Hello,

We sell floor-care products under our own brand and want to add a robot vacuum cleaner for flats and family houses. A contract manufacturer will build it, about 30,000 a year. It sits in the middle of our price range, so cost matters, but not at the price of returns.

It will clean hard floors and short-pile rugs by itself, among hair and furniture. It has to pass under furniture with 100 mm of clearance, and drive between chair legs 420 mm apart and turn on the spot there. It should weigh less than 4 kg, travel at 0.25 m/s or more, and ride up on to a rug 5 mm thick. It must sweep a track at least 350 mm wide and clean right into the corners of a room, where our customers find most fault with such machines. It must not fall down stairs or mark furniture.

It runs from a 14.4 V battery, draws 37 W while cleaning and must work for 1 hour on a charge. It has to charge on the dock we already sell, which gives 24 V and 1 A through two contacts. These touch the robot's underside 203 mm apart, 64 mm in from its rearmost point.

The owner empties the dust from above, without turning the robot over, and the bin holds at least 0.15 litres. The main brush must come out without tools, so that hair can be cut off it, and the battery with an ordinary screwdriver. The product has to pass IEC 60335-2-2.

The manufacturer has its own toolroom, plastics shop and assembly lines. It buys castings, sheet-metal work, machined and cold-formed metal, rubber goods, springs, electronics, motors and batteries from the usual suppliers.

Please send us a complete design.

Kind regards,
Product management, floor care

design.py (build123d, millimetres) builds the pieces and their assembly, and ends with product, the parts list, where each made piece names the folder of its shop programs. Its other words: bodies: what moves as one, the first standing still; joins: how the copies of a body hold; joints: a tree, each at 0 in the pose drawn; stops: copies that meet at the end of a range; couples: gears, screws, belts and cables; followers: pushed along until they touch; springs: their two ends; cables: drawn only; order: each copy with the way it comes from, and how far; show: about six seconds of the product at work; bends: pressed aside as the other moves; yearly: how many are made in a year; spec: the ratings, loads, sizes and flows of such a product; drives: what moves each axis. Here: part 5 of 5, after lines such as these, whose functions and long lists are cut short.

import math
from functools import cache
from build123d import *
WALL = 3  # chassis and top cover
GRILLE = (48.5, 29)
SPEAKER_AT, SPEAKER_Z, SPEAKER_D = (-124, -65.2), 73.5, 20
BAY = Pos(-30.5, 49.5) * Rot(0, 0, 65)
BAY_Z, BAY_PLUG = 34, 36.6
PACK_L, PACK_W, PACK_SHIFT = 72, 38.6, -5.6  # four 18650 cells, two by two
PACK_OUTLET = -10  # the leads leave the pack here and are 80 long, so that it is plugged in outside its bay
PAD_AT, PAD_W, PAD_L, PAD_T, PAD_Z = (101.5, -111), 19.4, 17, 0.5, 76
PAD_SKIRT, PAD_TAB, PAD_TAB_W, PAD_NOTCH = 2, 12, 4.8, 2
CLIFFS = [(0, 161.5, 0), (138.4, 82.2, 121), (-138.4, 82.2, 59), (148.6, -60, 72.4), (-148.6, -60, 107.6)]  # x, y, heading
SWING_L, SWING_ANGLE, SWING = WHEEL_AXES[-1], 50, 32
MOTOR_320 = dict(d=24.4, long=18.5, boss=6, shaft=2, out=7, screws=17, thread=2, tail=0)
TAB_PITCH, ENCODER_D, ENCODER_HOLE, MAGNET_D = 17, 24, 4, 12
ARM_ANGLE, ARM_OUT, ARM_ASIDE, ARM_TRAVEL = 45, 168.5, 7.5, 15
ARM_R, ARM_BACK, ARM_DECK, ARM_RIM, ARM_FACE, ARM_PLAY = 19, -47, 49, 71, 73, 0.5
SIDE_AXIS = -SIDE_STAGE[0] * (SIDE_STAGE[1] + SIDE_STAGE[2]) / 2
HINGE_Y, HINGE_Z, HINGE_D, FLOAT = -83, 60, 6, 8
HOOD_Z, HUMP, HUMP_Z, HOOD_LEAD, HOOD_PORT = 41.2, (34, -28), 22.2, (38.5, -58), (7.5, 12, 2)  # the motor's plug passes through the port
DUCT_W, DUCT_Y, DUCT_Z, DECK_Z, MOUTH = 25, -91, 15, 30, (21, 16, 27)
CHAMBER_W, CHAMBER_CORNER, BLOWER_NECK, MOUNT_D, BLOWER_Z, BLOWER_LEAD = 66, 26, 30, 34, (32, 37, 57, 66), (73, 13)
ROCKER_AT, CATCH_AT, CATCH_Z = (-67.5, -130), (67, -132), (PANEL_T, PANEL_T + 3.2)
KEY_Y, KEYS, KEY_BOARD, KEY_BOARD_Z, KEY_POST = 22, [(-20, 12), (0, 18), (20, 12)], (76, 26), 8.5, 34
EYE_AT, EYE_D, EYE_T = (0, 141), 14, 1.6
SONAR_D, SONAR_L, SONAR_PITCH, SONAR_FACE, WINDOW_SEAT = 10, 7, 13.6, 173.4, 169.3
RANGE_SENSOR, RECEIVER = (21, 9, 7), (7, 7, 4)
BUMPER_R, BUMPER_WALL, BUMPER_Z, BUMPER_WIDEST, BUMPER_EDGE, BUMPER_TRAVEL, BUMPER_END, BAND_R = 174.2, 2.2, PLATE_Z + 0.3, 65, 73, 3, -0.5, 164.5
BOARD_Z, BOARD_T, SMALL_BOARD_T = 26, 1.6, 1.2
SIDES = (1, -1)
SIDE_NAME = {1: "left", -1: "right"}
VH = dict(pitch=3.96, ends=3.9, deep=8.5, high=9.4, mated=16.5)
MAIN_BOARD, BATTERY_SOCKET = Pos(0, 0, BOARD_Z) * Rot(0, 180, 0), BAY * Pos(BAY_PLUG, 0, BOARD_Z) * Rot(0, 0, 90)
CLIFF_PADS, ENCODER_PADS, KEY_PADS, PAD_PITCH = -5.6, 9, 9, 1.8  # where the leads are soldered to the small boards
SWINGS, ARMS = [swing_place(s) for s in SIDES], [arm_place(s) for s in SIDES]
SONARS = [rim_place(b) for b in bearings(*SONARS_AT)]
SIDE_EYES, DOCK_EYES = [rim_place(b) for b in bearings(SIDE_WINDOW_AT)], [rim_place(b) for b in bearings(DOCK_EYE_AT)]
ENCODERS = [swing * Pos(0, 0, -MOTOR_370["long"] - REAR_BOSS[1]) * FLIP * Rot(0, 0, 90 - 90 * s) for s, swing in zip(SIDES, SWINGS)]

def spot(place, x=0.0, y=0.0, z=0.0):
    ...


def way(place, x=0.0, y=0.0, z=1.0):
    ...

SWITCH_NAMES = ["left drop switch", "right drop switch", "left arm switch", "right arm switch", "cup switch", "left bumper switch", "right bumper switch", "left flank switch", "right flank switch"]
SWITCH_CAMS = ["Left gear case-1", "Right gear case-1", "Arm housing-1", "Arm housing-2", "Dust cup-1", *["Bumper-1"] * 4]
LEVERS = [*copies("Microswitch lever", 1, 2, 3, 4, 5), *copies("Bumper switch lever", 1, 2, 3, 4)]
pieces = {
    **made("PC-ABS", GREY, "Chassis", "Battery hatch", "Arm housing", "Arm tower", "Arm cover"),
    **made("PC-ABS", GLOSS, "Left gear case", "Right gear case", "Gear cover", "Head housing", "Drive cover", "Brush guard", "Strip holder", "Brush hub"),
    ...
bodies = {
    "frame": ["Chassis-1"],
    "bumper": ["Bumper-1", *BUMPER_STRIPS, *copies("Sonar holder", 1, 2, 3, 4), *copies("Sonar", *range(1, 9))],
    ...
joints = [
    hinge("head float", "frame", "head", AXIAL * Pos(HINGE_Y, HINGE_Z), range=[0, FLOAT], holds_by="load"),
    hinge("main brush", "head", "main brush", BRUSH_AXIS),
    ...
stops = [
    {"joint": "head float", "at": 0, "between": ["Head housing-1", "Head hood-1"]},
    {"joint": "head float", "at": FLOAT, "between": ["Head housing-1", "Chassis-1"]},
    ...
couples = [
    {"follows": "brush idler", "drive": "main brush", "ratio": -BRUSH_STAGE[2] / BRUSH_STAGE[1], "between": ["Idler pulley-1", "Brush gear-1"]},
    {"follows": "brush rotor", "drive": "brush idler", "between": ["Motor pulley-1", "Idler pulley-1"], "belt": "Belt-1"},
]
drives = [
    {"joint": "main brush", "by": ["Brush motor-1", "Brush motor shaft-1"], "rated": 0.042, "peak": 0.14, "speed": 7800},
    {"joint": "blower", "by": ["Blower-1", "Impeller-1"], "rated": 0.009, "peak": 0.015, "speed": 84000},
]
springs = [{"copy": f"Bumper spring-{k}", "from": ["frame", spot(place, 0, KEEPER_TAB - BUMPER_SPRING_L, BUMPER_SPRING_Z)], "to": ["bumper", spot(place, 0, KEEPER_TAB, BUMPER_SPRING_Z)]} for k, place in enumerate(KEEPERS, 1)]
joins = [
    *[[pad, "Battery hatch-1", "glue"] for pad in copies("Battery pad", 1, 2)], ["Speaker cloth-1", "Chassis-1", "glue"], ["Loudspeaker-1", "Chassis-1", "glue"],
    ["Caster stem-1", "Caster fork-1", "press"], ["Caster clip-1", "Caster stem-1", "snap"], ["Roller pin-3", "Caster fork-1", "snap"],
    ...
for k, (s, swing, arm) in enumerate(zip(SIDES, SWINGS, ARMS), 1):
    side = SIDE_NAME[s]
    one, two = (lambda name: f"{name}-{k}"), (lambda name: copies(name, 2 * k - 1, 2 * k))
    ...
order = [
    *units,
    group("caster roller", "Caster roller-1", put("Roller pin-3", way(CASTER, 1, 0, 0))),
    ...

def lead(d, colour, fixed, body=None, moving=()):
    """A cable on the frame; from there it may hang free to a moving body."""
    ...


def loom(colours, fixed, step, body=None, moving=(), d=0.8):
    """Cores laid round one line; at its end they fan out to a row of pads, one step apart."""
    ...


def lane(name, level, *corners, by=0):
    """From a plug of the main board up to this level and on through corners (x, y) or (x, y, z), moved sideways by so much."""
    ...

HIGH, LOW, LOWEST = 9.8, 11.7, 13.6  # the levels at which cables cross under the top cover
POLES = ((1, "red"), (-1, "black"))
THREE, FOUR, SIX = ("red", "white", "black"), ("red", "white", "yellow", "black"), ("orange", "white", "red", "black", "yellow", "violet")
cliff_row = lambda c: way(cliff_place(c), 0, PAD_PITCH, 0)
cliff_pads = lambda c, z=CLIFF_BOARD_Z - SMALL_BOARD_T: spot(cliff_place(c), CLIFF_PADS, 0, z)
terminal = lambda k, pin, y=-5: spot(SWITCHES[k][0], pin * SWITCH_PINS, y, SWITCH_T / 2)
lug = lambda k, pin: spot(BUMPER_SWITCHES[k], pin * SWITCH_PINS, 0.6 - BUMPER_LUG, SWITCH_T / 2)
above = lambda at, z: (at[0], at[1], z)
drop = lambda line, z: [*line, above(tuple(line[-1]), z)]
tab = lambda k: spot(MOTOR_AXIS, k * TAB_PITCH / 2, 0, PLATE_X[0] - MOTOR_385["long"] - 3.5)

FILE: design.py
# Rails. Pack: 14.4 V (11.5 to 16.8), 2.6 A running and 7 A at most, through the 10 A battery plug, a 7.5 A fuse and a MOSFET that the main switch turns on.
#   Logic: 3.3 V, 0.4 A, from a step-down converter whose input the pack rail and the dock each feed through a diode.
#   Charge: the dock's 24 V, 1 A, from the two pads through a blocking diode of its own to an LT3652HV, which the dock wakes and which charges by itself, whatever the controller and the main switch do:
#   0.15 A into a flat pack, then 1 A, then 16.8 V within 0.7%, until the current has fallen to 0.1 A; the pack's thermistor, the middle lead of its plug, holds it off when hot or cold.
# Wheel motors (1.1 A at stall): a DRV8871 bridge each, on a timer of its own, which limits them to 0.85 A and so spares the gears; the six-core wheel cable also feeds the two Hall latches of the encoder board and brings their pulses back.
# Main brush motor (0.6 A running): a DRV8870 bridge that limits it to 1.8 A; red and black pair. Side brush motors (0.08 A running, 0.45 A at stall): one low-side MOSFET with its diode; red and black pairs, crossed at the right motor so that both brushes sweep inward.
#   A shunt under the bridge and one under the MOSFET go to analogue inputs, and a jam stops the brushes within a second; should the controller fail, a PTC fuse in each motor's lead trips.
# Blower (1.4 A): its own driver on the pack rail; four cores with PWM and speed signal. Loudspeaker: a low-side MOSFET; pair.
# Drop, bumper, flank, arm and cup switches: pairs from COM, at the lever's hinge, and NO, in the middle, to pulled-up inputs, each side's flank and arm switch on one; a dropped wheel or a missing cup stops all drives. The main switch cuts the pack rail.
# Cliff boards: three cores, with the emitters' supply pulsed by a MOSFET; floor is the difference between a lit and a dark reading, so daylight, glare or a broken lead read as a drop.
# Range sensors: three cores to analogue inputs. Infrared receivers: three cores to digital inputs. Keys: four cores, in a five-way plug that fits nowhere else.
# Sonars: two cores each, the senders from outputs, the receivers through a quad amplifier.
# The leads of the top cover and the bumper are taped to the cover and plugged in through its window once it is screwed down.
# A bead of hot-melt glue relieves the leads on each small board and shuts the notch in the duct and the port in the hood; it is left off
cables = [
    *[lead(d, colour, [spot(BATTERY_SOCKET, x, 0, VH["mated"]), spot(BAY, BAY_PLUG, x, BAY_Z + PACK_W + 1), spot(BAY, PACK_SHIFT + PACK_OUTLET, x, BAY_Z + PACK_W + 1)])
      for d, colour, x in ((1.8, "red", -VH["pitch"]), (1.1, "white", 0), (1.8, "black", VH["pitch"]))],
    *[lead(1.4, colour, [*lane("charge", LOW, (0, -72), (s * 36, -72), by=s), (s * 60, -71, 18), (s * PAD_AT[0], -71, 18), *[(s * PAD_AT[0], PAD_AT[1] + PAD_L / 2, z) for z in (18, PAD_Z - PAD_TAB)]]) for s, colour in POLES],
    *[lead(1.1, "brown", [*lane("main switch", LOW, (-8.3, -40), (-30, -50), (-81, -66, 24), (-81, -112, 24), by=k), (-81 + k, ROCKER_AT[1] + 3.5 * k, 24), (ROCKER_AT[0] - 2.4, ROCKER_AT[1] + 3.5 * k, 24)]) for k in SIDES],
    *[lead(1.1, "green", [*lane("speaker", LOW, (-26.3, 40), (-89, 40), (-89, -36), (-89, -54, 22), by=k), (-89 + k, SPEAKER_AT[1] - 6.5 * k, 22), *[(SPEAKER_AT[0], SPEAKER_AT[1] - 6.5 * k, z) for z in (22, SPEAKER_Z - WALL - 2.5)]]) for k in SIDES],
    *[lead(1.1, "blue", [*lane("cup switch", LOW, (26.3, 40), (89, 40), (89, -90), (80, -128, 24), by=k), Vector(terminal(4, -(k > 0), -4.2)) + Vector(22 + k, 0, 0), terminal(4, -(k > 0), -4.2)]) for k in SIDES],
    *loom(FOUR, [*lane("blower", LOW, (17.3, 36.5), (BLOWER_LEAD[0], 36.5), BLOWER_LEAD), (*BLOWER_LEAD, DECK_Z + WALL), (*BLOWER_LEAD, BLOWER_Z[1] + 1)], (0, 1.1, 0), d=1),
    *loom(FOUR, [*lane("keys", LOW, (-17.3, 51), (-17.3, 44, 24), (-55, 44, 24), (-55, KEY_Y + KEY_PADS, 24), (-17.3, KEY_Y + KEY_PADS, 24)), (-17.3, KEY_Y + KEY_PADS, KEY_BOARD_Z + BOARD_T)], (2, 0, 0)),
    *[lead(1.4, colour, [*lane("main brush", LOW, (8.3, -30), (HOOD_LEAD[0], -46), HOOD_LEAD, by=k)[:-1], *[(HOOD_LEAD[0] + k, HOOD_LEAD[1], z) for z in (LOW, HUMP_Z + 3)]], "head", [Vector(tab(k)) + Vector(-0.5, 2, -0.5 - 0.5 * k), tab(k)]) for k, colour in POLES],
    *loom(THREE, [*lane("top eye", LOW, EYE_AT), (*EYE_AT, EYE_T + RECEIVER[2])], (0.8, 0, 0), d=0.7),
    *loom(THREE, [*lane("front cliff", LOW, (5.2, 146)), cliff_pads(CLIFFS[0], 24), cliff_pads(CLIFFS[0])], cliff_row(CLIFFS[0])),
]
for k, (s, arm) in enumerate(zip(SIDES, ARMS)):
    side = SIDE_NAME[s]
    route = lambda name, level, *corners, by=0: lane(f"{side} {name}", level, *[(s * c[0], *c[1:]) for c in corners], by=by * s)
    pads = lambda z: spot(ENCODERS[k], 0, -ENCODER_PADS, z)
    cables += [
        *loom(SIX, route("wheel", HIGH, (40.5, 54.5), (70, 54.5)), way(ENCODERS[k], PAD_PITCH, 0, 0), f"{side} wheel arm", [pads(8), pads(SMALL_BOARD_T)]),
        *[lead(1.1, "blue", [*route("drop switch", HIGH, (29.5, 51), (104, 51), (104, 30), (120, 30, 12.1), by=j), terminal(k, -(j > 0), j - 13), terminal(k, -(j > 0))]) for j in SIDES],
        *loom(THREE, [*route("range", HIGH, (21.5, 47.5), (100, 47.5), (100, -42)), *[spot(SIDE_EYES[k], z=WINDOW_SEAT - RANGE_SENSOR[2] - back) for back in (14, 0)]], way(SIDE_EYES[k], PAD_PITCH, 0, 0)),
        *loom(THREE, [*route("rear cliff", HIGH, (12.5, 45), (97, 45), (97, -58)), cliff_pads(CLIFFS[3 + k], HIGH), cliff_pads(CLIFFS[3 + k])], cliff_row(CLIFFS[3 + k])),
        *loom(THREE, [*route("side cliff", HIGH, (128, 68.5)), cliff_pads(CLIFFS[1 + k], HIGH), cliff_pads(CLIFFS[1 + k])], cliff_row(CLIFFS[1 + k])),
        *loom(THREE, [*route("dock", LOW, (34.3, 43), (94, 43), (94, -74), (94, -100, 14)), *[spot(DOCK_EYES[k], z=WINDOW_SEAT - RECEIVER[2] - back) for back in (9, 0)]], way(DOCK_EYES[k], 1, 0, 0)),
        *[lead(1.1, "blue", [*drop(route("bumper switch", LOW, (50, 126.3), by=j), 29), above(lug(k, -(j < 0)), 29), lug(k, -(j < 0))]) for j in SIDES],
        *[lead(1.1, "blue", [*route("flank switch", LOW, (92, 60), *[(*at, LOWEST) for at in ((104, 60), (126, 68.5), (150.5, 68.5), (156, 42), (160, 22), (160, lug(2, -(j > 0))[1]))], by=j),
                             above(lug(2 + k, -(j > 0)), 40), lug(2 + k, -(j > 0))]) for j in SIDES],
        *[lead(1.1, "blue", [*route("arm switch", LOW, (49, 111), by=j), above(terminal(2 + k, -(j > 0), -4.2), 24), terminal(2 + k, -(j > 0), -4.2)]) for j in SIDES],
        *[lead(1.2, colour, route("brush", LOW, (57, 84), by=j), f"{side} arm", [spot(arm, -38, s * 6.5 + j, 19), spot(arm, SIDE_AXIS + s * j * TAB_PITCH / 2 - 5, s * 6.5 + j, 22),
                                                                              spot(arm, SIDE_AXIS + s * j * TAB_PITCH / 2, s, ARM_DECK - MOTOR_320["long"] - 3)]) for j, colour in POLES],
    ]
    for j in SIDES:
        for name, place, *corners in (("side sonars", SONARS[k], (10.3, 77), (46.5, 77), (46.5, 64.3), (104, 64.3), (115.5 - 4 * j, 74.6 + 5.7 * j), (124 - 4 * j, 80 + 5.7 * j)),
                                      ("front sonars", SONARS[2 + k], (50, 90), (66 - 2 * j, 116), (68 - 4 * j, 131))):
            cables += loom(THREE[1:], route(name, LOW, *corners, by=j), way(place, 0, 2, 0), "bumper", [spot(place, s * j * SONAR_PITCH / 2, 0, SONAR_FACE - SONAR_L - back) for back in (2, 0)])

running = lambda turns: {"left wheel": 460 * turns, "right wheel": 460 * turns, "left brush": 720 * turns, "right brush": -720 * turns, "main brush": 1800 * turns, "blower": -3600 * turns}  # forward, sweeping inward
product = {
    "name": "Robot vacuum cleaner",
    "yearly": 30000,
    "pieces": pieces,
    "bodies": bodies,
    "joins": joins,
    "joints": joints,
    "stops": stops,
    "couples": couples,
    "followers": [{"joint": name, "between": [lever, cam], "toward": -1} for name, lever, cam in zip(SWITCH_NAMES, LEVERS, SWITCH_CAMS)],
    "bends": [["Bellows-1", "Dust cup-1"], ["Duct gasket-1", "Cup cap-1"], ["Duct gasket-1", "Filter-1"]],  # the cup presses its two seals as it goes in
    "springs": springs,
    "drives": drives,
    "cables": cables,
    "order": order,
    "show": [
        {"move": {"left swing": SWING, "right swing": SWING, "head float": FLOAT / 2}, "seconds": 1},
        {"move": running(1.5), "seconds": 2, "steady": True},
        {"move": {**running(2.5), "left arm": ARM_TRAVEL, "right arm": ARM_TRAVEL, "bumper": BUMPER_TRAVEL, "head float": FLOAT}, "seconds": 1.3, "steady": True},
        {"move": {**running(3.5), "right wheel": 690, "left arm": 0, "right arm": 0, "bumper": 0, "caster swivel": 130, "head float": 0}, "seconds": 1.3, "steady": True},
        {"move": {"left swing": 0, "right swing": 0}, "seconds": 0.8},
    ],
    "spec": {"grams": 3300, "volts": 14.4, "watts": 37, "run_hours": 1,
             "flows": [{"of": "air", "in": [0, -105, 20], "out": [GRILLE[0] + 12, GRILLE[1], BLOWER_Z[3] + 9.5], "bore": 10},  # from behind the filter through duct and blower to the grille
                       {"of": "air", "in": [-83, -42, 80.5], "out": [0, -92.5, 57], "bore": 10}]},  # from the brush chamber through the bellows into the cup
}
